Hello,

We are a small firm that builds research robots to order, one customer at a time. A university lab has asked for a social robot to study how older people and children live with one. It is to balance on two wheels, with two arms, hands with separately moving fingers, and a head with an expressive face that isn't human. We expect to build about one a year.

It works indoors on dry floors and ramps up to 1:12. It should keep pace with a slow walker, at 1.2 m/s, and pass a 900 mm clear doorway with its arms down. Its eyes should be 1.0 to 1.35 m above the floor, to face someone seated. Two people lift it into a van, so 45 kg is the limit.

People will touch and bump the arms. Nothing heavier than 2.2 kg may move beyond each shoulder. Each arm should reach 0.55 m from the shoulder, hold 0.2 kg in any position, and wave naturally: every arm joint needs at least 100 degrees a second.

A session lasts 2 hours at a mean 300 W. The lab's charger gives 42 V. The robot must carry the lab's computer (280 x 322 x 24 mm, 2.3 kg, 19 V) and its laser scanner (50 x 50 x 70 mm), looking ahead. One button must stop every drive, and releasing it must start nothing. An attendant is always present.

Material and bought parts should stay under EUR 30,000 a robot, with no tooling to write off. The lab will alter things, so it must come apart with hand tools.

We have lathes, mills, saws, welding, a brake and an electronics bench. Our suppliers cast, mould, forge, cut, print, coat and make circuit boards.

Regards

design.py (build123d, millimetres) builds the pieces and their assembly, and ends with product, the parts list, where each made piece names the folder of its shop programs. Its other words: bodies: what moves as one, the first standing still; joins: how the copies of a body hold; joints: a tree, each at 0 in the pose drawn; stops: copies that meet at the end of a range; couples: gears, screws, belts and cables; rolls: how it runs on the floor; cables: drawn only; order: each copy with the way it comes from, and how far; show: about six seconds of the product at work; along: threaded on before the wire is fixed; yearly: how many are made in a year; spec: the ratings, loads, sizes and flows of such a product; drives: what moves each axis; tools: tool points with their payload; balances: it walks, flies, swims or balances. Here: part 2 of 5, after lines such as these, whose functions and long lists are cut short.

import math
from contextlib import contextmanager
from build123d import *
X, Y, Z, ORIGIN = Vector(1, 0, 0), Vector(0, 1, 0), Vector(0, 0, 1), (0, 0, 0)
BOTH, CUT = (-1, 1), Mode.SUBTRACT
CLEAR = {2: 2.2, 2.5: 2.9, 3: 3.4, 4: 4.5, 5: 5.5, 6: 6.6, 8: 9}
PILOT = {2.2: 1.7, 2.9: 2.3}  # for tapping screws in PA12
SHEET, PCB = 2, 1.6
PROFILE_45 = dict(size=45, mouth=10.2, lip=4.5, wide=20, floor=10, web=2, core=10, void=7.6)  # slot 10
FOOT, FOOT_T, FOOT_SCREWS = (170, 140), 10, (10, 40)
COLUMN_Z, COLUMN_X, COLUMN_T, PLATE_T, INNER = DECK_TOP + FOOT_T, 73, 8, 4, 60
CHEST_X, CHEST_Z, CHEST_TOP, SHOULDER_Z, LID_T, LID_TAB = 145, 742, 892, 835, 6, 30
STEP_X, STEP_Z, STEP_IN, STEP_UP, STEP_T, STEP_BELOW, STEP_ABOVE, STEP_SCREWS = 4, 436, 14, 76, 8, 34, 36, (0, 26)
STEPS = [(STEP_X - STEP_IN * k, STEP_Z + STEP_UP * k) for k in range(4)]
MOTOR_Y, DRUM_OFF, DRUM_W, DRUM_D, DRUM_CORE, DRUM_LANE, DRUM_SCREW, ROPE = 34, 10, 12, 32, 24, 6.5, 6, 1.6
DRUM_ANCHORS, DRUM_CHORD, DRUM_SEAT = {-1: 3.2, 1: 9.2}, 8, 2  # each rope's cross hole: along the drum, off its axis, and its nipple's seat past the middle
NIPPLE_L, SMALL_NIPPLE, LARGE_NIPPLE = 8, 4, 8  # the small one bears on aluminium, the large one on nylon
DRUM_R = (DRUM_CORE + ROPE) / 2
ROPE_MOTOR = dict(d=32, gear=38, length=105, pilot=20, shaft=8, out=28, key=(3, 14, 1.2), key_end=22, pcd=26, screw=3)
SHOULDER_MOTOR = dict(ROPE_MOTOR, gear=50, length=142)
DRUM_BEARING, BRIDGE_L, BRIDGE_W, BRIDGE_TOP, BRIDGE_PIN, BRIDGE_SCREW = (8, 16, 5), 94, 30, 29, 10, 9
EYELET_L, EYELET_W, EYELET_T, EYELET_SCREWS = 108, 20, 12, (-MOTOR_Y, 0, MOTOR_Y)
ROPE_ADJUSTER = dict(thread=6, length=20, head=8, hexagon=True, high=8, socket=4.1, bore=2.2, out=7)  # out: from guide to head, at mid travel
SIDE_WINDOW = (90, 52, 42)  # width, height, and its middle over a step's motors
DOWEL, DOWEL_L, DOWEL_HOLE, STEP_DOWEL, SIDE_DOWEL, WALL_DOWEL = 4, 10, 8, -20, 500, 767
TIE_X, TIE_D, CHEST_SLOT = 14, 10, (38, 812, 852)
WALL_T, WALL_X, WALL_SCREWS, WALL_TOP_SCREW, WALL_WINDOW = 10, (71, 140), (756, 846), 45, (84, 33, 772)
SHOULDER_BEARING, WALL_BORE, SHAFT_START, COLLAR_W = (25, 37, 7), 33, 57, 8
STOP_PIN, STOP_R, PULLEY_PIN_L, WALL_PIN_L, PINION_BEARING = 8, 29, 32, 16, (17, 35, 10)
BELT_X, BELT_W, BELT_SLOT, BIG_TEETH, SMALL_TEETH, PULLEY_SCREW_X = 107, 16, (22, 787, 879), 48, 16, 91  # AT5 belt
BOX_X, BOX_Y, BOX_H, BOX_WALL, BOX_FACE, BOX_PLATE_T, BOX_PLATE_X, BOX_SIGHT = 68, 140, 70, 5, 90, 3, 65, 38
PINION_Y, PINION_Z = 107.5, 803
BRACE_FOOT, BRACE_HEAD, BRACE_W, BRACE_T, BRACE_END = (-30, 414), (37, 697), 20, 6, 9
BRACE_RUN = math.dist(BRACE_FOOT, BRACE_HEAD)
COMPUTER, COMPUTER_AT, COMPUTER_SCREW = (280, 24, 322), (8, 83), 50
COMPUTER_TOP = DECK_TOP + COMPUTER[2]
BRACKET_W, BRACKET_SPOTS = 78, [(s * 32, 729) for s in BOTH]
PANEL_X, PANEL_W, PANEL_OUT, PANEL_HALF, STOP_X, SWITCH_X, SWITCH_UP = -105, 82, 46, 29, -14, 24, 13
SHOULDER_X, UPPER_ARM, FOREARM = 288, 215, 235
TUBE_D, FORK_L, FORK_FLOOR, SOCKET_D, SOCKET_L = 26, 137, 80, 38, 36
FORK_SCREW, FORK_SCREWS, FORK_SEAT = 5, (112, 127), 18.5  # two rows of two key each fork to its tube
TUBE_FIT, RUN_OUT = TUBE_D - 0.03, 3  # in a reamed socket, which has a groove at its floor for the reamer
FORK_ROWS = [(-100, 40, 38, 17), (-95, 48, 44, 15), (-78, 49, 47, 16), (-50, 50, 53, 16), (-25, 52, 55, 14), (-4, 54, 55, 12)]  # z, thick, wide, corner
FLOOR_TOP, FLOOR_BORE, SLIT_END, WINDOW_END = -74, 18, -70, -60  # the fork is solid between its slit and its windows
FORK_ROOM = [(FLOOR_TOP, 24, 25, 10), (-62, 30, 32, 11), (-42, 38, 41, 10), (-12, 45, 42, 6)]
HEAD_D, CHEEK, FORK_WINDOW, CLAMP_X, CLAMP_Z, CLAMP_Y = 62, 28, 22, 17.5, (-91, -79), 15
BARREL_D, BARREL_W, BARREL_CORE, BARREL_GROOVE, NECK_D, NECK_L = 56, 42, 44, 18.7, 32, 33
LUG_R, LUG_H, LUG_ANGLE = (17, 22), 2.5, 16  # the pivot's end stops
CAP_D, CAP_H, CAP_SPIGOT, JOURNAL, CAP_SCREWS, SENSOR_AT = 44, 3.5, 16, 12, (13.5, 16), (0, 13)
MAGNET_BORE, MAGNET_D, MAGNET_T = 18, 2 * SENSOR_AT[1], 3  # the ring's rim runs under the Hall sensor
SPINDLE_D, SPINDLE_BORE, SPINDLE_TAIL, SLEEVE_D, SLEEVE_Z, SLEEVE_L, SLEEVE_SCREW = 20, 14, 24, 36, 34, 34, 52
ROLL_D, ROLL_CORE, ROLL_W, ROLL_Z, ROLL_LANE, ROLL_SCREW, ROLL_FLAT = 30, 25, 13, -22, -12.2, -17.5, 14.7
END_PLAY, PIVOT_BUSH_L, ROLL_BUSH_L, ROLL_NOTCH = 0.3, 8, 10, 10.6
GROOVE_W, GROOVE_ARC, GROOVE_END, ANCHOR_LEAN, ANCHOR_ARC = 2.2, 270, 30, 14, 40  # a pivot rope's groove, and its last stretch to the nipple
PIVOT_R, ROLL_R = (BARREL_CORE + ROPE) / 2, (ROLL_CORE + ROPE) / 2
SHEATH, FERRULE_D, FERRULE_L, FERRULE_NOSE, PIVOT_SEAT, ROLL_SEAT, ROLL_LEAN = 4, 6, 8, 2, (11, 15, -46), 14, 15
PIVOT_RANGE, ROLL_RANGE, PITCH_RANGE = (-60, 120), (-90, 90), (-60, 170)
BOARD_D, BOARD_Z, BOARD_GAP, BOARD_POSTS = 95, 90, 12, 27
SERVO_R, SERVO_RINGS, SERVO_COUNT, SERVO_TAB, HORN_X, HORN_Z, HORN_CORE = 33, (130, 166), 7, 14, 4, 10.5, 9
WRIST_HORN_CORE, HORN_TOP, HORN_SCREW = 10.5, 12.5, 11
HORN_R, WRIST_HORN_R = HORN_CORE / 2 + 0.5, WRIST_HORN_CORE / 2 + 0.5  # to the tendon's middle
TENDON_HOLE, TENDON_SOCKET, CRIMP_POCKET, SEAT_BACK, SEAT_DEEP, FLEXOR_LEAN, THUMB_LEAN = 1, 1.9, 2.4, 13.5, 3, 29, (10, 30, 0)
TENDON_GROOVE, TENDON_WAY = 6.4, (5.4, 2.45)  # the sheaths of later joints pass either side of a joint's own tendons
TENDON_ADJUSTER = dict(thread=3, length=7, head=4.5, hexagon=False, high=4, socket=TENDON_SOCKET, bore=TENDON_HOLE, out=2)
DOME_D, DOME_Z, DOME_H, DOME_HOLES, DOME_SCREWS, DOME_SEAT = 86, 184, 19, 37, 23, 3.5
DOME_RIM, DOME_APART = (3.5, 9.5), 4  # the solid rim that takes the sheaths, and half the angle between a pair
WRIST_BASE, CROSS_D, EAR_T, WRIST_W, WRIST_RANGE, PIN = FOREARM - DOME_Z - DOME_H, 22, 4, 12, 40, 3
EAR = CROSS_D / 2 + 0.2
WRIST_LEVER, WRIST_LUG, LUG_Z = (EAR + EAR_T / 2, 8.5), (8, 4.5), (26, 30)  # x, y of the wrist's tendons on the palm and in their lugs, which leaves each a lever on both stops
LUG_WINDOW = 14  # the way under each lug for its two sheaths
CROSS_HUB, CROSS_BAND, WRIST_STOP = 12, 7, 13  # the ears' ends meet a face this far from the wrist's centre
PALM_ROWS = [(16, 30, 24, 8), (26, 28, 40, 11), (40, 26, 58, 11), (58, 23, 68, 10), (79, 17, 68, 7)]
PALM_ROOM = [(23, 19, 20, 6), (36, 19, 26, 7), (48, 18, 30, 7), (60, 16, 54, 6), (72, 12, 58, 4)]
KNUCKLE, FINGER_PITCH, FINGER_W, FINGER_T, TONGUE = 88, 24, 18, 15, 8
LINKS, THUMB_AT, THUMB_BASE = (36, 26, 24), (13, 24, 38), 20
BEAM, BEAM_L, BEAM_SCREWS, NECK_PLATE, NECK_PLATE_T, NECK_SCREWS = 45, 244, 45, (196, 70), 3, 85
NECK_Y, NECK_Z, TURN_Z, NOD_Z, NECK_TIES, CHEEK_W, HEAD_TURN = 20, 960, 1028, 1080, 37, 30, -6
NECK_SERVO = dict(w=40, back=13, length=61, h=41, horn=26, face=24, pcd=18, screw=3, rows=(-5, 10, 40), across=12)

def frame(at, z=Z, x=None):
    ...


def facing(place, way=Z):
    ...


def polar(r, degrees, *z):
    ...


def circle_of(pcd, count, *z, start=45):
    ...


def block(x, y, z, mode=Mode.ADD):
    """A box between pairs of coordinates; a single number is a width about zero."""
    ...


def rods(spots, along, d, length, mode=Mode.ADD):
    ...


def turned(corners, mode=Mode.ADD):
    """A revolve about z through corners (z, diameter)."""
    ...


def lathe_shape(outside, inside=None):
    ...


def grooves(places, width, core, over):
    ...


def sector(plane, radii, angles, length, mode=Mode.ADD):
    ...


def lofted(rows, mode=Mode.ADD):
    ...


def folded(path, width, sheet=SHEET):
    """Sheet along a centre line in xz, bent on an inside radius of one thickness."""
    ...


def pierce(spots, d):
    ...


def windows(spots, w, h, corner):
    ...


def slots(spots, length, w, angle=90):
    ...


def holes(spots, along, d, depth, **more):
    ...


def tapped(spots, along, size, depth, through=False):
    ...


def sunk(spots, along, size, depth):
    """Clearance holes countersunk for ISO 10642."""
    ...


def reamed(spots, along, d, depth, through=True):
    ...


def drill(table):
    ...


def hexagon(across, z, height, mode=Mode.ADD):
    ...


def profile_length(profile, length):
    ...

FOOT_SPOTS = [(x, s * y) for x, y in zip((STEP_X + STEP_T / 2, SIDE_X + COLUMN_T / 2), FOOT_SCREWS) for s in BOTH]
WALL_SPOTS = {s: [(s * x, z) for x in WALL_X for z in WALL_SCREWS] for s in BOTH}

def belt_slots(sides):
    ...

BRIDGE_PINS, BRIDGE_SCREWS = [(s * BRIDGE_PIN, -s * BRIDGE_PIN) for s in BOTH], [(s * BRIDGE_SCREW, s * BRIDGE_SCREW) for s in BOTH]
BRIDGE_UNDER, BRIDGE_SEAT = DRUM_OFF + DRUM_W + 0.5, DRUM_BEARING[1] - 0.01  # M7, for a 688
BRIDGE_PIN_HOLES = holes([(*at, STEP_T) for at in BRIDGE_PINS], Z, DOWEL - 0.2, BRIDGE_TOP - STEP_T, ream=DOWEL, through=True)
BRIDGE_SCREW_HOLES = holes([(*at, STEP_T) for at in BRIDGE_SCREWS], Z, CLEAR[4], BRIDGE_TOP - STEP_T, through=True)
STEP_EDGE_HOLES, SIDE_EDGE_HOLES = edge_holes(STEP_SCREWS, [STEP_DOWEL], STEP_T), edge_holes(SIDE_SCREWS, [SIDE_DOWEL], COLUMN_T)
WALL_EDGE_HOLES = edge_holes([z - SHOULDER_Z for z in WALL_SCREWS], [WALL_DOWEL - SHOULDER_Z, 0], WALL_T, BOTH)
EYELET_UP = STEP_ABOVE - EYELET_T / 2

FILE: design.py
STEP_HOLES = (holes([(y, EYELET_UP, 0) for y in EYELET_SCREWS], Z, CLEAR[5], STEP_T, through=True) + tapped([(s * FOOT_SCREWS[0], -STEP_BELOW, STEP_T / 2) for s in BOTH], Y, 5, 12)
              + holes([(x + s * MOTOR_Y, y, STEP_T) for s in BOTH for x, y in circle_of(ROPE_MOTOR["pcd"], 4)], -Z, CLEAR[3], STEP_T, through=True)
              + reamed([(s * MOTOR_Y, 0, 0) for s in BOTH], Z, ROPE_MOTOR["pilot"], STEP_T) + reamed([(*at, STEP_T) for at in BRIDGE_PINS], -Z, DOWEL, STEP_T)
              + tapped([(*at, STEP_T) for at in BRIDGE_SCREWS], -Z, 4, STEP_T, through=True))
COLUMN_SIDE_HOLES = tapped([(s * FOOT_SCREWS[1], COLUMN_Z, COLUMN_T / 2) for s in BOTH], Y, 5, 12)
WALL_TOP, WALL_SEAT = CHEST_TOP - LID_T - SHOULDER_Z, SHOULDER_BEARING[1]  # H7, for a 6805
# The pulley's pin is uppermost at mid travel, and meets one of the wall's two at each end.
PITCH_MID, STOP_ANGLE = sum(PITCH_RANGE) / 2, (PITCH_RANGE[1] - PITCH_RANGE[0]) / 2 + 2 * math.degrees(math.asin(STOP_PIN / 2 / STOP_R)) + 0.2
WALL_PINS = {s: polar(STOP_R, 90 + s * STOP_ANGLE) for s in BOTH}
WALL_HOLES = tapped([(s * WALL_TOP_SCREW, WALL_TOP, WALL_T / 2) for s in BOTH], -Y, 4, 9) + reamed([(*at, 0) for at in WALL_PINS.values()], Z, STOP_PIN, WALL_T)
# Each adjuster stands straight over the place where its rope leaves the drum.
EYELETS = {(s, e): (DRUM_OFF + DRUM_LANE, s * MOTOR_Y + e * DRUM_R, STEP_ABOVE) for s in BOTH for e in BOTH}
EYELET_FOOT_HOLES = tapped([(-EYELET_W / 2, 0, y) for y in EYELET_SCREWS], X, 5, 11)
ROPE_GUIDE_HOLES = EYELET_FOOT_HOLES + tapped([(x - STEP_T - EYELET_W / 2, EYELET_T / 2, y) for x, y, z in EYELETS.values()], -Y, ROPE_ADJUSTER["thread"], EYELET_T, through=True)
LID_HOLES = sunk([(s * x, t * WALL_TOP_SCREW, LID_T) for s in BOTH for x in WALL_X for t in BOTH], -Z, 4, LID_T)
FOOT_HOLES = holes([(*at, FOOT_T) for at in FOOT_SPOTS], -Z, CLEAR[5], FOOT_T, through=True)
TIE_HOLES = tapped([ORIGIN], Z, 4, 11) + tapped([(0, 0, 2 * INNER)], -Z, 4, 11)
BRACE_HOLES = holes([(0, BRACE_T / 2, z) for z in (0, BRACE_RUN)], -Y, CLEAR[4], BRACE_T, through=True)


def make_motor_plate():
    with BuildPart() as plate:
        block(2 * INNER, (-STEP_BELOW, STEP_ABOVE), (0, STEP_T))
        drill(STEP_EDGE_HOLES + STEP_HOLES)
    return plate.part


def make_drum_bridge():
    """It stands on the motor plate between two drums, and holds a bearing for the end of each shaft."""
    with BuildPart() as bridge:
        block(BRIDGE_L, BRIDGE_W, (BRIDGE_UNDER, BRIDGE_TOP))
        block(BRIDGE_W, BRIDGE_W, (STEP_T, BRIDGE_UNDER))
        seats = [(s * MOTOR_Y, 0, BRIDGE_UNDER) for s in BOTH]
        rods(seats, Z, BRIDGE_SEAT, DRUM_BEARING[2], CUT)
        drill(holes(seats, Z, DRUM_BEARING[1] - 3, BRIDGE_TOP - BRIDGE_UNDER, countersink=BRIDGE_SEAT + 1) + BRIDGE_PIN_HOLES + BRIDGE_SCREW_HOLES)
    return bridge.part


def make_column_side():
    """Through each window two spanners reach the adjusters and lock nuts of one step."""
    width, height, up = SIDE_WINDOW
    with BuildPart() as side:
        with BuildSketch():
            with Locations((0, (COLUMN_Z + CHEST_Z) / 2)):
                Rectangle(2 * INNER, CHEST_Z - COLUMN_Z)
            windows([(0, z + up) for x, z in STEPS], width, height, 8)
        extrude(amount=COLUMN_T)
        drill(SIDE_EDGE_HOLES + COLUMN_SIDE_HOLES)
    return side.part


def make_foot():
    with BuildPart() as foot:
        with BuildSketch():
            RectangleRounded(*FOOT, 4)
            windows([(38, 0)], 34, 60, 8)
            windows([(-38, 0)], 66, 96, 8)
        extrude(amount=FOOT_T)
        drill(FOOT_HOLES)
    return foot.part


def make_chest_wall():
    width, height, z = WALL_WINDOW
    with BuildPart() as wall:
        with BuildSketch():
            with Locations((0, WALL_TOP)):
                Rectangle(2 * INNER, CHEST_TOP - LID_T - CHEST_Z, align=(Align.CENTER, Align.MAX))
            pierce([(0, 0)], WALL_BORE)
            windows([(0, z - SHOULDER_Z)], width, height, 5)
        extrude(amount=WALL_T)
        rods([(0, 0, WALL_T)], -Z, WALL_SEAT, SHOULDER_BEARING[2], CUT)
        turned([(WALL_T - 0.5, 0), (WALL_T - 0.5, WALL_SEAT), (WALL_T, WALL_SEAT + 1), (WALL_T, 0)], CUT)
        drill(WALL_EDGE_HOLES + WALL_HOLES)
    return wall.part


def make_chest_lid():
    with BuildPart() as lid:
        with BuildSketch():
            Rectangle(2 * CHEST_X, 2 * INNER)
            Rectangle(2 * LID_TAB, 2 * (INNER + PLATE_T))
            windows([(s * 103, 0) for s in BOTH], 42, 100, 6)
            windows([(0, s * 40) for s in BOTH], 104, 22, 6)
            pierce([(s * BEAM_SCREWS, 0) for s in BOTH], CLEAR[6])
        extrude(amount=LID_T)
        drill(LID_HOLES)
    return lid.part


def make_rope_guide():
    """A bar along the top of a motor plate, with the four adjusters of its two drums; its z runs fore and aft."""
    with BuildPart() as guide:
        block(EYELET_W, EYELET_T, EYELET_L)
        drill(ROPE_GUIDE_HOLES)
    return guide.part


def make_tie_rod():
    with BuildPart() as rod:
        rods([ORIGIN], Z, TIE_D, 2 * INNER)
        drill(TIE_HOLES)
    return rod.part


DRUM_OUT, DRUM_IN, DRUM_GROOVE = [(0, DRUM_D), (DRUM_W, DRUM_D)], [(0, ROPE_MOTOR["shaft"] + 1), (0.5, ROPE_MOTOR["shaft"]), (DRUM_W, ROPE_MOTOR["shaft"])], ([sum(DRUM_ANCHORS.values()) / 2], 8.8, DRUM_CORE)
KEY_TOP = ROPE_MOTOR["shaft"] / 2 + ROPE_MOTOR["key"][2]
SMALL_KEYWAY = KEY_TOP + 0.2  # DIN 6885
# A set screw on the key; each rope goes through a cross hole to its nipple, which lies under the groove's floor.
DRUM_MOUTH = math.ceil(math.sqrt(DRUM_D ** 2 / 4 - (DRUM_CHORD - SMALL_NIPPLE / 2) ** 2))
DRUM_HOLES = tapped([(DRUM_CORE / 2, 0, DRUM_SCREW)], -X, 3, DRUM_CORE / 2 - KEY_TOP, through=True) + [
    hole for e, z in DRUM_ANCHORS.items() for d, depth in ((SMALL_NIPPLE + 0.1, DRUM_MOUTH + DRUM_SEAT - 0.25), (2.2, 2 * DRUM_MOUTH))
    for hole in holes([(-DRUM_CHORD, e * DRUM_MOUTH, z)], -e * Y, d, depth, point=True)]


def make_rope_drum():
    with BuildPart() as drum:
        lathe_shape(DRUM_OUT, DRUM_IN)
        grooves(*DRUM_GROOVE, DRUM_D + 1)
        block((0, SMALL_KEYWAY), ROPE_MOTOR["key"][0], (0, DRUM_W), CUT)
        drill(DRUM_HOLES)
    return drum.part


def make_plug(width, thickness, length):
    """A plug in its socket."""
    with BuildPart() as plug:
        block(width, thickness, (0, length))
        block(width, thickness, (length / 2, length / 2 + 1), CUT)
        block(width - 2, thickness - 2, (0, length))
    return plug.part


def make_brace():
    with BuildPart() as brace:
        block(BRACE_W, BRACE_T, (-BRACE_END, BRACE_RUN + BRACE_END))
        drill(BRACE_HOLES)
    return brace.part


# The shoulder shaft's z is the distance from the robot's middle.
SHAFT_END, SHAFT_COLLAR = SHOULDER_X - FORK_FLOOR, SHOULDER_X - FORK_L
SHAFT_SEAT, SHAFT_SLIDE = SHOULDER_BEARING[0] + 0.01, SHOULDER_BEARING[0] - 0.01  # k5 under the outer bearing; the inner one and the pulley slide on by hand
SHAFT_OUT = [(SHAFT_START, 24), (SHAFT_START + 0.5, SHAFT_SLIDE), (CHEST_X - 8, SHAFT_SLIDE), (CHEST_X - 7.5, SHAFT_SEAT),
             (CHEST_X, SHAFT_SEAT), (CHEST_X, 28), (CHEST_X + 1, 28), (CHEST_X + 1, 34), (SHAFT_COLLAR, 34), (SHAFT_COLLAR, TUBE_FIT),
             (SHAFT_END - 1, TUBE_FIT), (SHAFT_END, TUBE_D - 2)]
SHAFT_IN = [(SHAFT_START, 19), (SHAFT_START + 1, 17), (SHAFT_END, 17)]
SHAFT_HOLES = ([hole for s in BOTH for hole in tapped([(s * TUBE_D / 2, 0, SHOULDER_X - z) for z in FORK_SCREWS], -s * X, FORK_SCREW, 5, through=True)]
               + holes([(-SHOULDER_BEARING[0] / 2, 0, PULLEY_SCREW_X)], X, 4, 4.5, through=True))  # for the pulley's dog point
COLLAR_D, PULLEY_HUB = 36, (44, 22)
COLLAR_OUT = [(0, COLLAR_D), (COLLAR_W - 1, COLLAR_D), (COLLAR_W - 1, 28), (COLLAR_W, 28)]
COLLAR_IN = [(0, SHOULDER_BEARING[0] + 0.05), (COLLAR_W - 0.5, SHOULDER_BEARING[0] + 0.05), (COLLAR_W, SHOULDER_BEARING[0] + 1)]
COLLAR_HOLES = tapped([(-COLLAR_D / 2, 0, COLLAR_W / 2 - 0.5)], X, 4, 6, through=True)
BIG_PULLEY_HOLES = holes([(-PULLEY_HUB[0] / 2, 0, PULLEY_SCREW_X - BELT_X)], X, 6, 10)
SMALL_PULLEY_HOLES = holes([(12, 0, 0)], -X, 3, 7)
PULLEY_PINS = {s: polar(STOP_R, 180 + s * PITCH_MID) for s in BOTH}  # one hole for each side of the robot
PULLEY_PIN_Z = WALL_X[1] - WALL_T / 2 - 1 - PULLEY_PIN_L - BELT_X
PINION_SEAT = 119  # the pinion's hub runs in a bearing from here outward


def make_shoulder_shaft():
    with BuildPart() as shaft:
        lathe_shape(SHAFT_OUT, SHAFT_IN)
        drill(SHAFT_HOLES)
    return shaft.part


def make_shaft_collar():
    with BuildPart() as collar:
        lathe_shape(COLLAR_OUT, COLLAR_IN)
        drill(COLLAR_HOLES)
    return collar.part


def tip_radius(teeth):
    return teeth * 5 / math.pi / 2 - 0.6  # AT5


def toothed(teeth, width):
    with BuildSketch(Plane.XY.offset(-width / 2)) as wheel:
        Circle(tip_radius(teeth))
        with PolarLocations(tip_radius(teeth), teeth, start_angle=180 / teeth):
            Rectangle(2.2, 2.7, mode=CUT)
    extrude(wheel.sketch, width)


def make_shoulder_pulley():
    with BuildPart() as pulley:
        toothed(BIG_TEETH, BELT_W + 4)
        rods([ORIGIN], -Z, *PULLEY_HUB)
        rods([(0, 0, -25)], Z, 25.02, 50, CUT)
        rods([(*at, PULLEY_PIN_Z) for at in PULLEY_PINS.values()], Z, STOP_PIN, BELT_W + 4, CUT)
        drill(BIG_PULLEY_HOLES)
    return pulley.part


def make_motor_pulley():
    with BuildPart() as pulley:
        toothed(SMALL_TEETH, BELT_W + 1)
        for s in BOTH:  # flanges
            rods([(0, 0, s * (BELT_W + 1) / 2)], s * Z, 30, 1)
        seat, (bore, _, width) = PINION_SEAT - BELT_X, PINION_BEARING
        lathe_shape([(0, bore + 3), (seat, bore + 3), (seat, bore + 0.01), (seat + width - 0.5, bore + 0.01), (seat + width, bore - 1)])
        rods([(0, 0, -10)], Z, SHOULDER_MOTOR["shaft"], 40, CUT)
        block((0, SMALL_KEYWAY), SHOULDER_MOTOR["key"][0], 60, CUT)
        drill(holes([(13, 0, 0)], -X, 3, 8))
    return pulley.part


def make_belt():
    """Its origin is the large pulley's centre, with the motor along x."""
    span, big, small = math.hypot(PINION_Y, SHOULDER_Z - PINION_Z), tip_radius(BIG_TEETH), tip_radius(SMALL_TEETH)
    angle = math.degrees(math.acos((big - small) / span))
    with BuildPart() as belt:
        for back, mode in ((1.5, Mode.ADD), (0, CUT)):
            a, b = Vector(polar(big + back, angle)), Vector(span, 0) + Vector(polar(small + back, angle))
            with BuildSketch():
                with BuildLine():
                    ThreePointArc(a, (-big - back, 0), (a.X, -a.Y))
                    Line((a.X, -a.Y), (b.X, -b.Y))
                    ThreePointArc((b.X, -b.Y), (span + small + back, 0), b)
                    Line(b, a)
                make_face()
            extrude(amount=BELT_W / 2, both=True, mode=mode)
    return belt.part


# The motor box lies on its plate: x as on the robot, y up from the motor's axis, z outward.
BOX_BASE = INNER + PLATE_T + BOX_PLATE_T
BOX_DEEP, BOX_AXIS = BOX_Y - BOX_BASE, PINION_Y - BOX_BASE
BOX_POCKET = (1.5 - PINION_SEAT, -BOX_FACE - BOX_WALL, BOX_H - 2 * BOX_WALL, BOX_DEEP - 10, 9)  # from x, to x, height, depth, corner
BOX_NOTCH, BOX_SPOTS = (20, 24), [(x, s * 27) for x in (-76, -90) for s in BOTH]
BOX_BORES = [(BOX_SIGHT, PINION_SEAT + PINION_BEARING[2]), (PINION_BEARING[1], PINION_SEAT), (PINION_BEARING[1] - 4, BELT_X)]  # diameter, and to where; H7 for a 6003
BOX_HOLES = (tapped([(*at, 0) for at in BOX_SPOTS], Z, 3, 9)
             + holes([(-BOX_FACE, y, BOX_AXIS + z) for y, z in circle_of(SHOULDER_MOTOR["pcd"], 4)], -X, CLEAR[3], BOX_WALL, through=True))
BOX_PLATE_HOLES = sunk([(x, y + PINION_Z, 0) for x, y in BOX_SPOTS], Z, 3, BOX_PLATE_T)

def make_motor_box():
    x0, x1, height, depth, corner = BOX_POCKET
    with BuildPart() as box:
        block((-CHEST_X, -BOX_X), BOX_H, (0, BOX_DEEP))
        with BuildSketch():
            with Locations(((x0 + x1) / 2, 0)):
                RectangleRounded(x1 - x0, height, corner)
        extrude(amount=depth, mode=CUT)
        block((-BELT_X - BOX_NOTCH[0] / 2, BOX_NOTCH[0] / 2 - BELT_X), (height / 2 - corner, BOX_H), (0, BOX_NOTCH[1]), CUT)  # the belt's upper run
        rods([(-BOX_X, 0, BOX_AXIS)], -X, SHOULDER_MOTOR["d"] + 2, BOX_FACE - BOX_X, CUT)
        rods([(-BOX_FACE, 0, BOX_AXIS)], -X, SHOULDER_MOTOR["pilot"], BOX_WALL, CUT)
        for d, x in BOX_BORES:
            rods([(-CHEST_X, 0, BOX_AXIS)], X, d, CHEST_X - x, CUT)
        drill(BOX_HOLES)
    return box.part


def make_box_plate():
    with BuildPart() as plate:
        with BuildSketch():
            with Locations((-(CHEST_X + BOX_PLATE_X) / 2, (CHEST_Z + CHEST_TOP) / 2)):
                RectangleRounded(CHEST_X - BOX_PLATE_X, CHEST_TOP - CHEST_Z, 2)
            slots(WALL_SPOTS[-1], 10, CLEAR[4])  # lowering the plate tightens the belt
            belt_slots([-1])
        extrude(amount=BOX_PLATE_T)
        drill(BOX_PLATE_HOLES)
    return plate.part


COMPUTER_FOOT_HOLES = holes([(s * COMPUTER_SCREW, 0, 0) for s in BOTH], Z, 4, 9)
COMPUTER_TOP_HOLES = holes([(s * 14 - COMPUTER_AT[0], 0, COMPUTER[2]) for s in BOTH], -Z, 4, 9)
BRACKET_PATH = [(1, 26), (1, 1), (28, 1)]


def make_computer():
    with BuildPart() as computer:
        block(*COMPUTER[:2], (0, COMPUTER[2]))
        fillet(computer.edges().filter_by(Axis.Y), 10)
        block(COMPUTER[0], (3, 4), (0, COMPUTER[2]), CUT)  # seam of the lid
        block(COMPUTER[0] - 2, (3, 4), (4, COMPUTER[2] - 4))
        with Locations(*[(x, -COMPUTER[1] / 2, z + 7 * k) for x in (-105, 105) for z in (70, 220) for k in range(5)]):  # vents
            Box(40, 3, 3, mode=CUT)
        drill(COMPUTER_FOOT_HOLES + COMPUTER_TOP_HOLES)
    return computer.part


def make_computer_bracket():
    with BuildPart() as bracket:
        folded(BRACKET_PATH, BRACKET_W)
        rods([(0, x, z - COMPUTER_TOP) for x, z in BRACKET_SPOTS], X, CLEAR[4], SHEET, CUT)
        rods([(COMPUTER_AT[1] - INNER - PLATE_T, s * 14, 0) for s in BOTH], Z, CLEAR[4], SHEET, CUT)
    return bracket.part


# The switch panel's x runs up the robot's back.
PANEL_Z, PANEL_FEET = sum(WALL_SCREWS) / 2, (WALL_SCREWS[1] - WALL_SCREWS[0]) / 2
PANEL_PATH = [(-PANEL_FEET - 7, 1), (-PANEL_HALF - 1, 1), (-PANEL_HALF - 1, PANEL_OUT - 1), (PANEL_HALF + 1, PANEL_OUT - 1), (PANEL_HALF + 1, 1), (PANEL_FEET + 7, 1)]
PANEL_PARTS = {"Stop button": ((0, STOP_X), 22), "Main switch": ((SWITCH_UP, SWITCH_X), 12), "Charger socket": ((-SWITCH_UP, SWITCH_X), 12)}


def make_switch_panel():
    with BuildPart() as panel:
        folded(PANEL_PATH, PANEL_W)
        rods([(z - PANEL_Z, x - PANEL_X, 0) for x, z in WALL_SPOTS[-1]], Z, CLEAR[4], SHEET, CUT)
        for at, d in PANEL_PARTS.values():
            rods([(*at, PANEL_OUT)], -Z, d + 0.3, SHEET, CUT)
    return panel.part


def make_panel_part(name):
    d = PANEL_PARTS[name][1]
    front = {"Stop button": [(0, 30), (6, 30), (6, 20), (13, 20), (13, 42), (18, 42), (22, 32), (24, 12)], "Main switch": [(0, 17), (3, 17), (3, 11), (8, 11), (8, 4), (24, 6)],
             "Charger socket": [(0, 18), (3, 18), (3, 14), (8, 14)]}[name]
    with BuildPart() as part:
        lathe_shape([(-30, d - 2), (-10, d - 2), (-10, d), (0, d)] + front)
        if name == "Charger socket":
            rods([(0, 0, 8)], -Z, 9, 10, CUT)
    return part.part


def make_panel_nut(d):
    with BuildPart() as nut:
        hexagon(d + 4, 0, 3)
        rods([ORIGIN], Z, d, 3, CUT)
    return nut.part


# ---------------------------------------------------------------- arm joints
CAP_SPOTS = [(s * CAP_SCREWS[0], 0) for s in BOTH] + [(0, -CAP_SCREWS[1])]  # x, z on a cheek
CLAMP_SPOTS = [(s * CLAMP_X, z) for s in BOTH for z in CLAMP_Z]
FORK_KEY_HOLES = [hole for s in BOTH for hole in reamed([(s * FORK_SEAT, 0, -z) for z in FORK_SCREWS], -s * X, FORK_SCREW + 0.1, FORK_SEAT - TUBE_D / 2 + 0.5)]
FORK_HOLES = reamed([(0, CHEEK, 0)], -Y, CAP_SPIGOT, 2 * CHEEK) + reamed([(0, 0, -FORK_L)], Z, TUBE_D, FORK_L - FORK_FLOOR - RUN_OUT, through=False) + FORK_KEY_HOLES
KEY_SPOT_FACE = 10.5
ROLL_POCKET = ROLL_Z + ROLL_W + END_PLAY
# Each bush stops on a shoulder, and the piece that runs in it keeps it there.
SWIVEL_HOLES = [hole for s, z in zip(BOTH, (ROLL_POCKET, NECK_L)) for hole in reamed([(0, 0, z)], -s * Z, SPINDLE_D + 3, ROLL_BUSH_L + 0.5, through=False)
                + reamed([(0, s * BARREL_W / 2, 0)], -s * Y, JOURNAL + 2, PIVOT_BUSH_L + 0.5, through=False)]


def ribs(d, z, length):
    """Grip flutes round a socket."""
    rods(circle_of(d + 1.2, 16, z, start=11.25), Z, 3, length, CUT)


PIVOT_LEAN = math.degrees(math.asin(PIVOT_R / math.hypot(*PIVOT_SEAT[::2])) - math.atan2(PIVOT_SEAT[0], -PIVOT_SEAT[2]))


def pivot_seat(e):
    """The nose of a pivot rope's ferrule in the fork, aimed at the place where the rope meets its groove."""
    (x, y, z), (tz, tx) = PIVOT_SEAT, polar(PIVOT_R, 90 + PIVOT_LEAN)
    return frame((e * x, e * y, z), (e * (tx - x), e * (BARREL_GROOVE - y), tz - z))


def roll_seat(e):
    """The nose of a roll rope's ferrule in the swivel; the two lean together, and so their sheaths pass the fork's window."""
    way = Vector(polar(1, e * ROLL_LEAN, 0))
    return frame(Vector(polar(ROLL_R, e * (90 + ROLL_LEAN), ROLL_LANE)) - way * ROLL_SEAT, way)


def ferrule_seat(seat):
    at, way = seat.position, seat.z_axis.direction
    rods([at], -way, FERRULE_D + 0.1, 2 * FERRULE_L + 1.5, CUT)
    rods([at], way, ROPE + 0.8, ROLL_SEAT, CUT)


def cheek_plane(y):
    """Angles on it count as the joint's bend does."""
    return Plane((0, y, 0), x_dir=Z, z_dir=Y)


BARREL = frame(ORIGIN, Y, Z)  # its angles too count as the bend does


def anchor_way(e):
    """The last stretch of a pivot rope's groove leans inward, to where the barrel has room for the nipple."""
    return BARREL * Pos(0, 0, e * BARREL_GROOVE) * Rot(0, 0, -e * GROOVE_END) * Rot(ANCHOR_LEAN, 0, 0)


def nipple_seat(e):
    """At the end of that stretch; z runs on along the rope, and x points outward."""
    return anchor_way(e) * Rot(0, 0, -e * ANCHOR_ARC) * frame((PIVOT_R, 0, 0), -e * Y, X)


def make_ferrule():
    with BuildPart() as ferrule:
        lathe_shape([(-FERRULE_L, FERRULE_D), (-0.3, FERRULE_D), (0, FERRULE_D - 0.6)], [(-FERRULE_L, SHEATH + 0.1), (-FERRULE_NOSE, SHEATH + 0.1), (-FERRULE_NOSE, ROPE + 0.4), (0, ROPE + 0.4)])
    return ferrule.part


def make_joint_fork():
    gap, root, swept = BARREL_W + 0.6, SOCKET_L - FORK_L, (PIVOT_RANGE[1] - PIVOT_RANGE[0] + LUG_ANGLE) / 2 + 0.2
    with BuildPart() as fork:
        rods([(0, -CHEEK, 0)], Y, HEAD_D, 2 * CHEEK)
        fillet(fork.edges().filter_by(GeomType.CIRCLE), 4)
        lofted(FORK_ROWS)
        lathe_shape([(-FORK_L, SOCKET_D - 5), (3 - FORK_L, SOCKET_D), (root - 2, SOCKET_D), (root - 2, SOCKET_D - 4), (root + 3, SOCKET_D - 4)])
        ribs(SOCKET_D, -FORK_L, SOCKET_L - 2)
        lofted(FORK_ROOM, CUT)
        with BuildSketch(Plane.XZ):  # room for the swivel through its range
            Polygon((-40, 40), (-40, -12), (0, -12), (16, -31), (40, -45), (40, 40), align=None)
            Circle(BARREL_D / 2 + 1.5)
        extrude(amount=gap / 2, both=True, mode=CUT)
        with BuildSketch(Plane.YZ):  # window for the rope sheaths
            with Locations((0, WINDOW_END / 2)):
                RectangleRounded(FORK_WINDOW, -WINDOW_END, 6)
        extrude(amount=HEAD_D, both=True, mode=CUT)
        with BuildSketch(Plane.XZ):  # a slot in each cheek
            with Locations((0, -50)):
                SlotOverall(34, 7, rotation=90)
        extrude(amount=HEAD_D, both=True, mode=CUT)
        for s in BOTH:  # a lug for a ferrule; the track of the swivel's stop, and its way in
            seat = pivot_seat(s)
            rods([(seat * Pos(0, 0, -FERRULE_L)).position], seat.z_axis.direction, FERRULE_D + 3.4, FERRULE_L + 5)
            block((s * (PIVOT_SEAT[0] - 4), s * (PIVOT_SEAT[0] + 6)), (s * PIVOT_SEAT[1], s * (PIVOT_SEAT[1] + 7)), (PIVOT_SEAT[2] - 6, PIVOT_SEAT[2] + 3))
            ferrule_seat(seat)
            sector(cheek_plane(s * gap / 2), (LUG_R[0] - 0.4, LUG_R[1] + 0.4), (-swept, swept), s * LUG_H, CUT)
            sector(cheek_plane(s * gap / 2), (LUG_R[1], HEAD_D), (22, 66), s * LUG_H, CUT)
        turned([(-FORK_L, 0), (-FORK_L, TUBE_D + 2), (1 - FORK_L, TUBE_D), (1 - FORK_L, FLOOR_BORE), (FLOOR_TOP - 3, FLOOR_BORE), (FLOOR_TOP, FLOOR_BORE + 3), (FLOOR_TOP, 0)], CUT)
        rods([(0, 0, -FORK_FLOOR)], -Z, TUBE_D + 0.4, RUN_OUT, CUT)
        with BuildSketch(Plane.YZ):  # the clamp's slit ends at the neck, so the socket that takes the torque is a closed ring
            SlotCenterPoint((0, (root + SLIT_END) / 2), (0, SLIT_END - 0.6), 1.2)
        extrude(amount=HEAD_D, both=True, mode=CUT)
        rods([(x, -CHEEK, z) for x, z in CLAMP_SPOTS], Y, CLEAR[3], 2 * CHEEK, CUT)
        for s in BOTH:
            rods([(x, s * (CLAMP_Y + 2.4), z) for x, z in CLAMP_SPOTS], s * Y, 7, CHEEK, CUT)
            with BuildSketch(Plane.XZ.offset(-s * CLAMP_Y)):  # either side takes the nuts
                with Locations(*CLAMP_SPOTS):
                    RegularPolygon(2.9, 6, major_radius=False)
            extrude(amount=-s * 2.4, mode=CUT)
        rods([(x, -CHEEK, z) for x, z in CAP_SPOTS], Y, PILOT[2.9], 2 * CHEEK, CUT)
        rods([(SENSOR_AT[0], -CHEEK, SENSOR_AT[1])], Y, 6.4, 2 * CHEEK, CUT)
        for hole in FORK_KEY_HOLES:
            rods([hole["at"]], -Vector(hole["along"]), KEY_SPOT_FACE, 2, CUT)
        drill(FORK_HOLES)
    return fork.part


def make_joint_swivel():
    with BuildPart() as swivel:
        rods([(0, -BARREL_W / 2, 0)], Y, BARREL_D, BARREL_W)
        for s in BOTH:  # on each side a rope's groove, the pocket of its nipple, a magnet's seat and a stop
            start, half = facing(anchor_way(s), X), GROOVE_W / 2
            with BuildSketch(Plane(ORIGIN, x_dir=start, z_dir=start.cross(Y))):
                groove = [(BARREL_CORE / 2, -half), (BARREL_D / 2 + 1, -2.5), (BARREL_D / 2 + 1, half), (BARREL_CORE / 2, half)]
                Polygon(*[(r, s * (BARREL_GROOVE + y)) for r, y in groove[::s]], align=None)
            revolve(axis=Axis(ORIGIN, s * Y), revolution_arc=GROOVE_ARC, mode=CUT)
            sector(Plane(anchor_way(s)).offset(-half), (BARREL_CORE / 2 - 0.1, BARREL_D), (s * 1, -s * (ANCHOR_ARC + 1)), GROOVE_W, CUT)
            with BuildSketch(Plane(nipple_seat(s))):
                SlotCenterPoint((LARGE_NIPPLE, 0), (0, 0), LARGE_NIPPLE + 0.3)
            extrude(amount=NIPPLE_L + 0.5, mode=CUT)
            with BuildSketch(Plane.XY):
                with Locations(((MAGNET_D + MAGNET_BORE) / 4, s * BARREL_W / 2)):
                    Rectangle((MAGNET_D - MAGNET_BORE) / 2 + 0.2, 2 * MAGNET_T)
            revolve(axis=Axis.Y, mode=CUT)
            sector(cheek_plane(s * BARREL_W / 2), LUG_R, [(t * LUG_ANGLE - sum(PIVOT_RANGE)) / 2 for t in BOTH], s * LUG_H)
        rods([ORIGIN], Z, NECK_D, NECK_L)
        rods([(0, 0, ROLL_POCKET)], -Z, ROLL_D + 1, BARREL_D, CUT)
        rods([(0, 0, ROLL_POCKET)], Z, SPINDLE_D + 1, NECK_L - ROLL_POCKET, CUT)
        rods([(0, -BARREL_W / 2, 0)], Y, JOURNAL + 0.6, BARREL_W, CUT)
        block((0, BARREL_D), 25, (ROLL_SCREW - 4, ROLL_SCREW + 4), CUT)  # to the roll pulley's screw
        sector(Plane.XY.offset(ROLL_SCREW - 3), (ROLL_D / 2, ROLL_FLAT + 3.5), ROLL_RANGE, 6, CUT)  # its head runs in this track, whose ends stop the roll
        for s in BOTH:
            rods([(0.2, 0, ROLL_SCREW)], s * Y, 6, ROLL_FLAT + 3.3, CUT)
            ferrule_seat(roll_seat(s))
        drill(SWIVEL_HOLES)
    return swivel.part


# The cap's z = 0 lies on the cheek, and its journal points to -z.
CAP_OUT = [(-15, JOURNAL - 1), (-14.5, JOURNAL - 0.05), (BARREL_W / 2 + 0.4 - CHEEK, JOURNAL - 0.05), (BARREL_W / 2 + 0.4 - CHEEK, CAP_SPIGOT - 0.03), (0, CAP_SPIGOT - 0.03),
           (0, CAP_D), (1.5, CAP_D), (CAP_H, CAP_D - 5)]
CAP_SCREW_HOLES = holes([(*at, CAP_H) for at in CAP_SPOTS], -Z, CLEAR[3], CAP_H, through=True)
CAP_HOLES = CAP_SCREW_HOLES + holes([(*SENSOR_AT, CAP_H)], -Z, 6.1, CAP_H, through=True)
SPINDLE_END, SPINDLE_STEP = UPPER_ARM - FORK_FLOOR, NECK_L + END_PLAY
SPINDLE_OUT = [(-SPINDLE_TAIL, SPINDLE_D - 1), (0.5 - SPINDLE_TAIL, SPINDLE_D - 0.05), (SPINDLE_STEP, SPINDLE_D - 0.05), (SPINDLE_STEP, TUBE_FIT), (SPINDLE_END - 1, TUBE_FIT), (SPINDLE_END, TUBE_D - 2)]
SPINDLE_IN = [(-SPINDLE_TAIL, SPINDLE_BORE + 3.5), (1 - SPINDLE_TAIL, SPINDLE_BORE + 1.5), (4 - SPINDLE_TAIL, SPINDLE_BORE), (SPINDLE_END, SPINDLE_BORE)]  # a bell mouth for the sheaths
SPINDLE_HOLES = ([hole for s in BOTH for hole in tapped([(0, s * SPINDLE_D / 2, ROLL_SCREW)], -s * Y, 3, 3.5, through=True)]
                 + tapped([(-TUBE_D / 2, 0, SLEEVE_SCREW)], X, 3, 6.5, through=True)
                 + [hole for s in BOTH for hole in tapped([(s * TUBE_D / 2, 0, UPPER_ARM - z) for z in FORK_SCREWS], -s * X, FORK_SCREW, 6.5, through=True)])
ROLL_OUT, ROLL_IN, ROLL_GROOVE = [(0, ROLL_D), (ROLL_W, ROLL_D)], [(0, SPINDLE_D), (ROLL_W - 0.5, SPINDLE_D), (ROLL_W, SPINDLE_D + 1)], ([ROLL_LANE - ROLL_Z], 2, ROLL_CORE)
ROLL_HOLES = holes([(ROLL_FLAT, 0, ROLL_SCREW - ROLL_Z)], -X, 3.1, 5.5, through=True)
# One rope lies round it. The nipple at the rope's middle sits in a notch in the flat, and the swivel's bore keeps it there.
ROLL_NIPPLE = frame((ROLL_NOTCH + SMALL_NIPPLE / 2, -NIPPLE_L / 2, ROLL_LANE - ROLL_Z), Y)
NOTCH_W, NOTCH_START, NOTCH_CORNER = NIPPLE_L + 0.2, ROLL_LANE - ROLL_Z - SMALL_NIPPLE / 2 - 0.4, 1
SLEEVE_HOLES = sunk([(0.5 - SLEEVE_D / 2, 0, SLEEVE_SCREW - SLEEVE_Z)], X, 3, 6)


def make_pivot_cap():
    with BuildPart() as cap:
        lathe_shape(CAP_OUT)
        drill(CAP_HOLES)
    return cap.part


def make_arm_tube():
    """The tube of upper arm and forearm; its thin end is the spindle of the roll axis."""
    with BuildPart() as tube:
        lathe_shape(SPINDLE_OUT, SPINDLE_IN)
        drill(SPINDLE_HOLES)
    return tube.part


def make_roll_pulley():
    with BuildPart() as pulley:
        lathe_shape(ROLL_OUT, ROLL_IN)
        grooves(*ROLL_GROOVE, ROLL_D + 1)
        block((ROLL_FLAT, ROLL_D), ROLL_D, (0, ROLL_W), CUT)
        with BuildSketch(Plane.YZ.offset(ROLL_NOTCH)):
            with Locations((0, NOTCH_START)):
                RectangleRounded(NOTCH_W, ROLL_W, NOTCH_CORNER, align=(Align.CENTER, Align.MIN))
        extrude(amount=ROLL_D, mode=CUT)
        drill(ROLL_HOLES)
    return pulley.part


def make_tube_sleeve():
    with BuildPart() as sleeve:
        lathe_shape([(0, SLEEVE_D - 3), (2, SLEEVE_D), (SLEEVE_L - 5, SLEEVE_D), (SLEEVE_L, SLEEVE_D - 5)], [(0, TUBE_D + 1), (0.5, TUBE_D + 0.2), (SLEEVE_L, TUBE_D + 0.2)])
        ribs(SLEEVE_D, 0, SLEEVE_L)
        rods([SLEEVE_HOLES[0]["at"]], -X, 6.8, 2, CUT)
        drill(SLEEVE_HOLES)
    return sleeve.part


def make_hall_sensor():
    with BuildPart() as sensor:
        lathe_shape([(-6, 6), (CAP_H, 6), (CAP_H, 9), (CAP_H + 2, 9), (CAP_H + 3, 6)])
    return sensor.part


def make_arm_plug():
    """A four-pole plug in its socket, where the forearm comes off."""
    with BuildPart() as plug:
        block(11, 20, (0, 9))
        block(9, 18, (9, 11))
        block(11, 20, (11, 20))
        rods([(5.5, 5 * k - 7.5, z) for k in range(4) for z in (4, 16)], -X, 3, 2, CUT)
    return plug.part


# ---------------------------------------------------------------- forearm
def servo_places():
    """Micro servos round the forearm, with their horns outward."""
    return [Rot(0, 0, 360 / SERVO_COUNT * (k + ring / 2)) * frame((SERVO_R, 0, z), X, Z) for ring, z in enumerate(SERVO_RINGS) for k in range(SERVO_COUNT)]


SERVO_HOLES = holes([(s * SERVO_TAB, 0, 1.5) for s in BOTH], -Z, 2.4, 1.5)
BOARD_SPOTS, DOME_SPOTS = circle_of(2 * BOARD_POSTS, 4), circle_of(2 * DOME_SCREWS, 3, start=0)
INSERT = (3, 4, 6)
WRIST_SPOTS, WRIST_TENDONS = [(0, s * 7) for s in BOTH], [(s * WRIST_LEVER[0], t * WRIST_LEVER[1]) for s in BOTH for t in BOTH]
FOREARM_START, FOREARM_SEAT, FOREARM_SCREW = 76, SLEEVE_D / 2 - 0.6, UPPER_ARM - FORK_SCREWS[0]
FOREARM_SOCKET = reamed([(0, 0, FOREARM_START)], Z, TUBE_D, SPINDLE_END - FOREARM_START - RUN_OUT, through=False)
FOREARM_HOLES = [hole for s in BOTH for hole in holes([(s * FOREARM_SEAT, 0, FOREARM_SCREW)], -s * X, FORK_SCREW + 0.1, 6)]
HORN_HOLES = holes([(0, 0, HORN_SCREW)], -Z, 2, 7)
# Of each pair of sheaths, one stands in an adjuster and one in a fixed seat.
DOME_SHEATHS = {e: circle_of(2 * DOME_HOLES, 2 * SERVO_COUNT, start=-e * DOME_APART) for e in BOTH}
LUG_SPOTS = [(s * WRIST_LUG[0], t * WRIST_LUG[1]) for s in BOTH for t in BOTH]


def make_forearm_frame():
    rib_start = SERVO_RINGS[0] - 18
    with BuildPart() as core:
        lathe_shape([(FOREARM_START, SLEEVE_D - 3), (FOREARM_START + 2, SLEEVE_D), (rib_start, SLEEVE_D), (rib_start, 33), (DOME_Z, 33)])
        for ring, z in enumerate(SERVO_RINGS):
            for start in (z - 18, z + 11.7):
                with BuildSketch(Plane.XY.offset(start)):
                    RegularPolygon(SERVO_R, SERVO_COUNT, major_radius=False, rotation=180 / SERVO_COUNT * (1 + ring))
                extrude(amount=6.3)
        rods([(*at, BOARD_Z) for at in BOARD_SPOTS], Z, 8, rib_start - BOARD_Z)
        turned([(FOREARM_START, 0), (FOREARM_START, TUBE_D + 2), (FOREARM_START + 2, 24), (SPINDLE_END, 22), (SPINDLE_END + 4, 22), (SPINDLE_END + 8, 28), (DOME_Z, 28), (DOME_Z, 0)], CUT)
        with Locations(*[place * Pos(s * SERVO_TAB, 0, -3.5) for place in servo_places() for s in BOTH]):
            Cylinder(PILOT[2.2] / 2, 7, mode=CUT)
        rods([(*at, DOME_Z) for at in DOME_SPOTS], -Z, PILOT[2.9], 6.3, CUT)
        for s in BOTH:  # seats of the two screws that key it to the tube
            rods([(s * FOREARM_SEAT, 0, FOREARM_SCREW)], s * X, KEY_SPOT_FACE, 2, CUT)
        rods([(*at, BOARD_Z) for at in BOARD_SPOTS], Z, INSERT[1], INSERT[2] + 1, CUT)
        rods([(0, 0, SPINDLE_END)], -Z, TUBE_D + 0.4, RUN_OUT, CUT)
        drill(FOREARM_SOCKET + FOREARM_HOLES)
    return core.part


def make_hand_board():
    with BuildPart() as board:
        with BuildSketch():
            Circle(BOARD_D / 2)
            pierce([(0, 0)], SLEEVE_D + 2)
            pierce(BOARD_SPOTS, 3.2)
        extrude(amount=PCB)
    return board.part


def make_micro_servo():
    with BuildPart() as servo:
        block(23, 12, (-16, 5))
        block(33, 12, (0, 1.5))
        rods([(HORN_X, 0, 5)], Z, 11, 3)
        rods([(HORN_X, 0, 8)], -Z, 4.9, 5.1, CUT)
        drill(SERVO_HOLES)
    return servo.part


def make_servo_horn(core):
    """Each tendon goes up through the rim, and its crimp lies on top."""
    with BuildPart() as horn:
        lathe_shape([(3, 4.8), (8.5, 4.8), (8.5, 15), (HORN_TOP, 15)])
        grooves([HORN_Z], 1.6, core, 16)
        rods([(0, 0, HORN_SCREW)], Z, 4.6, 2, CUT)
        rods([(0, e * (core / 2 + 0.6), HORN_Z) for e in BOTH], Z, TENDON_HOLE, HORN_TOP - HORN_Z, CUT)
        drill(HORN_HOLES)
    return horn.part


def make_forearm_dome():
    r = DOME_D / 2
    with BuildPart() as dome:
        with BuildSketch(Plane.XZ):
            with BuildLine():
                Polyline((16, DOME_H), (0, DOME_H), (0, DOME_H - 4), (15, DOME_H - 4))
                ThreePointArc((15, DOME_H - 4), (25, 13.5), (33, 10))
                Polyline((33, 10), (33, DOME_RIM[0]), (r - 2.5, DOME_RIM[0]), (r - 2.5, 0), (r, 0), (r, 5))
                ThreePointArc((r, 5), (32, 14.5), (16, DOME_H))
            make_face()
        revolve(axis=Axis.Z)
        rods([(*at, 0) for at in DOME_SPOTS], Z, 10, 15)
        for s in BOTH:  # lugs for the wrist tendons' sheaths
            across = (s * (WRIST_W / 2 + 0.3), s * (WRIST_LUG[0] + 3))
            block(across, 23, (DOME_H - 2, LUG_Z[1]))
            block(across, LUG_WINDOW, (DOME_H, LUG_Z[0]), CUT)
        rods([(*at, LUG_Z[0]) for at in LUG_SPOTS], Z, TENDON_SOCKET, 2, CUT)
        rods([(*at, DOME_SEAT) for at in DOME_SPOTS], Z, 6.2, DOME_H, CUT)
        rods([(*at, 0) for at in DOME_SPOTS + WRIST_SPOTS], Z, CLEAR[3], DOME_H, CUT)
        rods([(*at, DOME_RIM[1]) for at in DOME_SHEATHS[1]], Z, TENDON_ADJUSTER["head"] + 0.7, DOME_H, CUT)
        rods([(*at, DOME_RIM[1] - 2) for at in DOME_SHEATHS[-1]], Z, TENDON_SOCKET, DOME_H, CUT)
        rods([(*at, DOME_RIM[0]) for at in DOME_SHEATHS[1]], Z, *INSERT[1:], CUT)
        rods([(*at, DOME_RIM[0]) for at in DOME_SHEATHS[-1]] + [(*at, LUG_Z[0]) for at in LUG_SPOTS], Z, TENDON_HOLE, INSERT[2], CUT)
    return dome.part


# ---------------------------------------------------------------- wrist and hand; the origin is the wrist's centre
WRIST_FORK_HOLES = tapped([(*at, -WRIST_BASE) for at in WRIST_SPOTS], Z, 3, 8) + reamed([(0, EAR + EAR_T, 0)], -Y, PIN, 2 * (EAR + EAR_T))
CROSS_HALF = [(CROSS_BAND / 2, CROSS_D), (CROSS_BAND / 2, CROSS_HUB), (CROSS_D / 2 - 1, CROSS_HUB), (CROSS_D / 2, CROSS_HUB - 2)]  # the tendons pass beside its band
CROSS_OUT = [(-z, d) for z, d in CROSS_HALF[::-1]] + CROSS_HALF
CROSS_HOLES = reamed([(0, 0, CROSS_D / 2)], -Z, PIN + 0.05, CROSS_D) + reamed([(CROSS_D / 2, 0, 0)], -X, PIN + 0.05, CROSS_D)
KNUCKLE_W = 2 * FINGER_PITCH + FINGER_W


def wrist_fork_outline():
    half = [(12, -WRIST_BASE), (12, 8 - WRIST_BASE), (EAR + EAR_T, 12 - WRIST_BASE), (EAR + EAR_T, WRIST_W / 2 + 0.5), (EAR, WRIST_W / 2 + 0.5), (EAR, -WRIST_STOP)]
    with BuildSketch(Plane.YZ) as outline:
        Polygon(*half, *[(-y, z) for y, z in half[::-1]], align=None)
        fillet([v for v in outline.vertices() if 1 - WRIST_BASE < v.Y < 0], 3.2)
    return outline.sketch


def make_wrist_fork():
    outline = wrist_fork_outline()
    with BuildPart() as fork:
        extrude(outline, WRIST_W / 2, both=True)
        with BuildSketch(Plane.XZ):  # round ears stop the tilt alike at every bend
            Rectangle(WRIST_W, WRIST_W, align=(Align.CENTER, Align.MIN))
            Circle(WRIST_W / 2, mode=CUT)
        extrude(amount=EAR + EAR_T, both=True, mode=CUT)
        drill(WRIST_FORK_HOLES)
    return fork.part


def make_wrist_cross():
    with BuildPart() as cross:
        lathe_shape(CROSS_OUT)
        drill(CROSS_HOLES)
    return cross.part


def palm_holes(thumb):
    x, y, z = THUMB_AT
    return (reamed([(EAR + EAR_T, 0, 0)], -X, PIN, 2 * (EAR + EAR_T)) + reamed([(x, thumb * y, z - FINGER_W / 2)], Z, PIN, FINGER_W)
            + [hole for s in BOTH for hole in reamed([(0, s * KNUCKLE_W / 2, KNUCKLE)], -s * Y, PIN, KNUCKLE_W / 2)])


def tendon_line(e):
    """In the piece before a joint, z runs along the flexor (1) or the extensor (-1) to the place where it meets the pulley."""
    return Rot(0, FLEXOR_LEAN * (e > 0), 0) * Pos(e * HORN_R, 0, 0)


def tendon_seats(channel):
    """What is cut away before a joint: stepped seats for its two ferrules, ways for the sheaths that go on, and a channel to them."""
    lines, (x, y) = [tendon_line(e) * Pos(0, 0, SEAT_DEEP - SEAT_BACK) for e in BOTH], TENDON_WAY
    with BuildPart() as room:
        block((-x - 1, -3.2), 2 * y + 2, (-SEAT_BACK - channel, -SEAT_BACK))
        rods([(-x, s * y, -SEAT_BACK) for s in BOTH], Z, 1.8, SEAT_BACK - FINGER_T / 2 + 1, Mode.ADD)
        for line, length in zip(lines, (SEAT_DEEP + 1, 9)):
            rods([line.position], -line.z_axis.direction, TENDON_SOCKET, length)
            rods([line.position], line.z_axis.direction, TENDON_HOLE, 6)
    return room.part


def make_right_palm():
    x, y, z = THUMB_AT
    r, fingers, seats = FINGER_T / 2, [k * FINGER_PITCH for k in (-1, 0, 1)], tendon_seats(14)
    with BuildPart() as palm:
        lofted(PALM_ROWS)
        for s in BOTH:
            with BuildSketch(Plane.YZ.offset(s * EAR)):
                with Locations((0, 7)):
                    SlotOverall(26, WRIST_W, rotation=90)
            extrude(amount=s * EAR_T)
            block((s * EAR, s * (EAR + EAR_T)), 2 * WRIST_LEVER[1] + 3.4, (0, 5))  # wings for the crimps of the wrist's tendons
        block(2 * EAR, WRIST_W, (WRIST_STOP, PALM_ROWS[0][0]))  # the tilt's stop
        rods([(*at, 0) for at in WRIST_TENDONS], Z, TENDON_HOLE, 5, CUT)
        for across in fingers:
            block(FINGER_T, (across - FINGER_W / 2, across + FINGER_W / 2), (KNUCKLE - 12, KNUCKLE))
            rods([(0, across - FINGER_W / 2, KNUCKLE)], Y, FINGER_T, FINGER_W)
        rods([(x, y, z - FINGER_W / 2)], Z, FINGER_T, FINGER_W)
        block((0, x), (y - 2 * r, y), (z - FINGER_W / 2, z + FINGER_W / 2))
        lofted(PALM_ROOM, CUT)
        for across in fingers:
            block(FINGER_T + 4, (across - TONGUE / 2 - 0.2, across + TONGUE / 2 + 0.2), (KNUCKLE - r - 0.3, KNUCKLE + r), CUT)
        block((x - r - 0.3, 30), (y - r - 1.5, 45), (z - TONGUE / 2 - 0.2, z + TONGUE / 2 + 0.2), CUT)
        with Locations(*[(0, across, KNUCKLE) for across in fingers], frame(THUMB_AT, X, Y)):
            add(seats, mode=CUT)
        with BuildSketch(Plane.YZ):  # the sheaths enter the back of the hand
            with Locations((0, 32)):
                RectangleRounded(16, 10, 4)
        extrude(amount=-20, mode=CUT)
        rods([(x, y, z + FINGER_W / 2)], Z, PIN + 1, 3, CUT)  # run-out for the reamer
        drill(palm_holes(1))
    return palm.part


def make_left_palm():
    with BuildPart() as palm:
        add(mirror(make_right_palm(), Plane.XZ, mode=Mode.PRIVATE))
    return palm.part


def link_holes(length, crossed=False, tip=False):
    root = reamed([(TONGUE / 2, 0, 0)], -X, PIN + 0.05, TONGUE) if crossed else reamed([(0, TONGUE / 2, 0)], -Y, PIN + 0.05, TONGUE)
    return root + ([] if tip else reamed([(0, FINGER_W / 2, length)], -Y, PIN, FINGER_W))

def finger_link(length, crossed=False, tip=False):
    """A tongue with its tendon pulley, a body, and a fork or a fingertip."""
    r, plane = FINGER_T / 2, Plane.YZ if crossed else Plane.XZ
    seats, next_joint = tendon_seats(max(length - SEAT_BACK - r, 1)), Pos(0, 0, length) * Rot(0, THUMB_LEAN[1] * crossed, 0)
    with BuildPart() as link:
        with BuildSketch(plane):
            Circle(r - 0.5)
            Rectangle(FINGER_T - 1, r + 1, align=(Align.CENTER, Align.MIN))
        extrude(amount=TONGUE / 2, both=True)
        with BuildSketch(plane):
            Circle(FINGER_T)
            Circle(HORN_CORE / 2, mode=CUT)
            Rectangle(6, r + 1, align=(Align.CENTER, Align.MIN), mode=CUT)
        extrude(amount=TENDON_GROOVE / 2, both=True, mode=CUT)
        with BuildSketch(plane):  # the groove goes on through the web as a slit, to a pocket for both tendons' crimps
            Circle(HORN_CORE / 2 + TENDON_HOLE)
            Circle(HORN_CORE / 2, mode=CUT)
        extrude(amount=TENDON_HOLE / 2, both=True, mode=CUT)
        with BuildSketch(plane):
            with Locations((0, HORN_R)):
                Circle(CRIMP_POCKET / 2)
        extrude(amount=TONGUE / 2, both=True, mode=CUT)
        if tip:
            lofted([(r + 0.5, FINGER_T, FINGER_W, 4), (length - 9, FINGER_T - 1, FINGER_W - 0.5, 5), (length - 3, FINGER_T - 4, FINGER_W - 3, 4.5), (length, 5, 9, 2.2)])
        else:
            with BuildSketch(Plane.XY.offset(r + 0.5)):
                RectangleRounded(FINGER_T, FINGER_W, 3)
            extrude(amount=length - r - 0.5)
            rods([(0, -FINGER_W / 2, length)], Y, FINGER_T, FINGER_W)
            block(FINGER_T, TONGUE + 0.4, (length - r - 0.3, length + r), CUT)
            with Locations(next_joint):
                if crossed:  # it is too short for the seats, which stand in a lug on its back
                    block((-r, 0), 12, (-SEAT_BACK, -r - 0.3))
                add(seats, mode=CUT)
        drill(link_holes(length, crossed, tip))
    return link.part


def make_finger_root():
    return finger_link(LINKS[0])


def make_finger_middle():
    return finger_link(LINKS[1])


def make_fingertip():
    return finger_link(LINKS[2], tip=True)


def make_thumb_root():
    return finger_link(THUMB_BASE, crossed=True)


# ---------------------------------------------------------------- neck
def side_holes(servo, side, rows=None):
    return holes([(side * servo["w"] / 2, y, s * servo["across"]) for y in rows or servo["rows"] for s in BOTH], -side * X, servo["screw"], 7)


def end_holes(servo):
    return holes([(s * servo["across"], servo["length"] - servo["back"], t * servo["across"]) for s in BOTH for t in BOTH], -Y, servo["screw"], 7)


def horn_holes(servo, side):
    return holes(circle_of(servo["pcd"], 4, side * servo["face"]), -side * Z, servo["screw"], 6)


def case_holes(servo):
    return side_holes(servo, 1) + side_holes(servo, -1) + (end_holes(servo) if servo is NECK_SERVO else [])


def make_bus_servo(servo):
    """Its output turns about z; the case runs along y."""
    h, front = servo["h"], servo["length"] - servo["back"]
    with BuildPart() as case:
        block(servo["w"], (-servo["back"], front), h)
        chamfer(case.edges().filter_by(Axis.Z), 3)
        for s in BOTH:  # seams of the case
            block(servo["w"] - 12, (front - 0.6, front), (s * 5, s * 5 + 1), CUT)
            rods([(0, 0, s * (h / 2 - 3.5))], s * Z, servo["horn"] - 2.8, 4, CUT)
        rods([(0, 0, -h / 2)], Z, 10.1, h, CUT)
        drill(case_holes(servo))
    return case.part


def make_bus_horn(servo):
    """Output shaft with horn and idler."""
    h, face, d = servo["h"] / 2, servo["face"], servo["horn"]
    half = [(h - 3.4, 10), (h - 3.4, d - 3), (h + 0.3, d - 3), (h + 0.3, d), (face, d)]
    with BuildPart() as horn:
        lathe_shape([(-z, across) for z, across in half[::-1]] + half)
        drill(horn_holes(servo, 1) + horn_holes(servo, -1))
    return horn.part


NECK_GAP = NECK_SERVO["w"] / 2 + SHEET
NECK_SERVO_X = NECK_GAP + NECK_SERVO["face"]
NECK_PLATE_HOLES = sunk([(s * NECK_SERVO_X + t * NECK_SERVO["across"], NECK_Y - NECK_SERVO["rows"][k], 0) for s in BOTH for t in BOTH for k in (0, 2)], Z, 3, NECK_PLATE_T)
CHEEK_TIES = [(s * 9, NECK_TIES) for s in BOTH]
YOKE_BASE = TURN_Z + NECK_SERVO["face"]
YOKE_AXIS, YOKE_W, YOKE_T = NOD_Z - YOKE_BASE, 30, 3
YOKE_X = NECK_SERVO["face"] + YOKE_T / 2
YOKE_PATH = [(-YOKE_X, YOKE_AXIS + YOKE_W / 2), (-YOKE_X, YOKE_T / 2), (YOKE_X, YOKE_T / 2), (YOKE_X, YOKE_AXIS + YOKE_W / 2)]


def make_neck_beam():
    with BuildPart() as beam:
        profile_length(PROFILE_45, BEAM_L)
    return beam.part


def make_neck_plate():
    with BuildPart() as plate:
        with BuildSketch():
            RectangleRounded(NECK_PLATE[0], BEAM, 3)
            with Locations((0, 3)):
                RectangleRounded(2 * NECK_SERVO_X + 44, NECK_PLATE[1] - 6, 3)
            pierce([(s * NECK_SCREWS, 0) for s in BOTH], CLEAR[6])
        extrude(amount=NECK_PLATE_T)
        drill(NECK_PLATE_HOLES)
    return plate.part
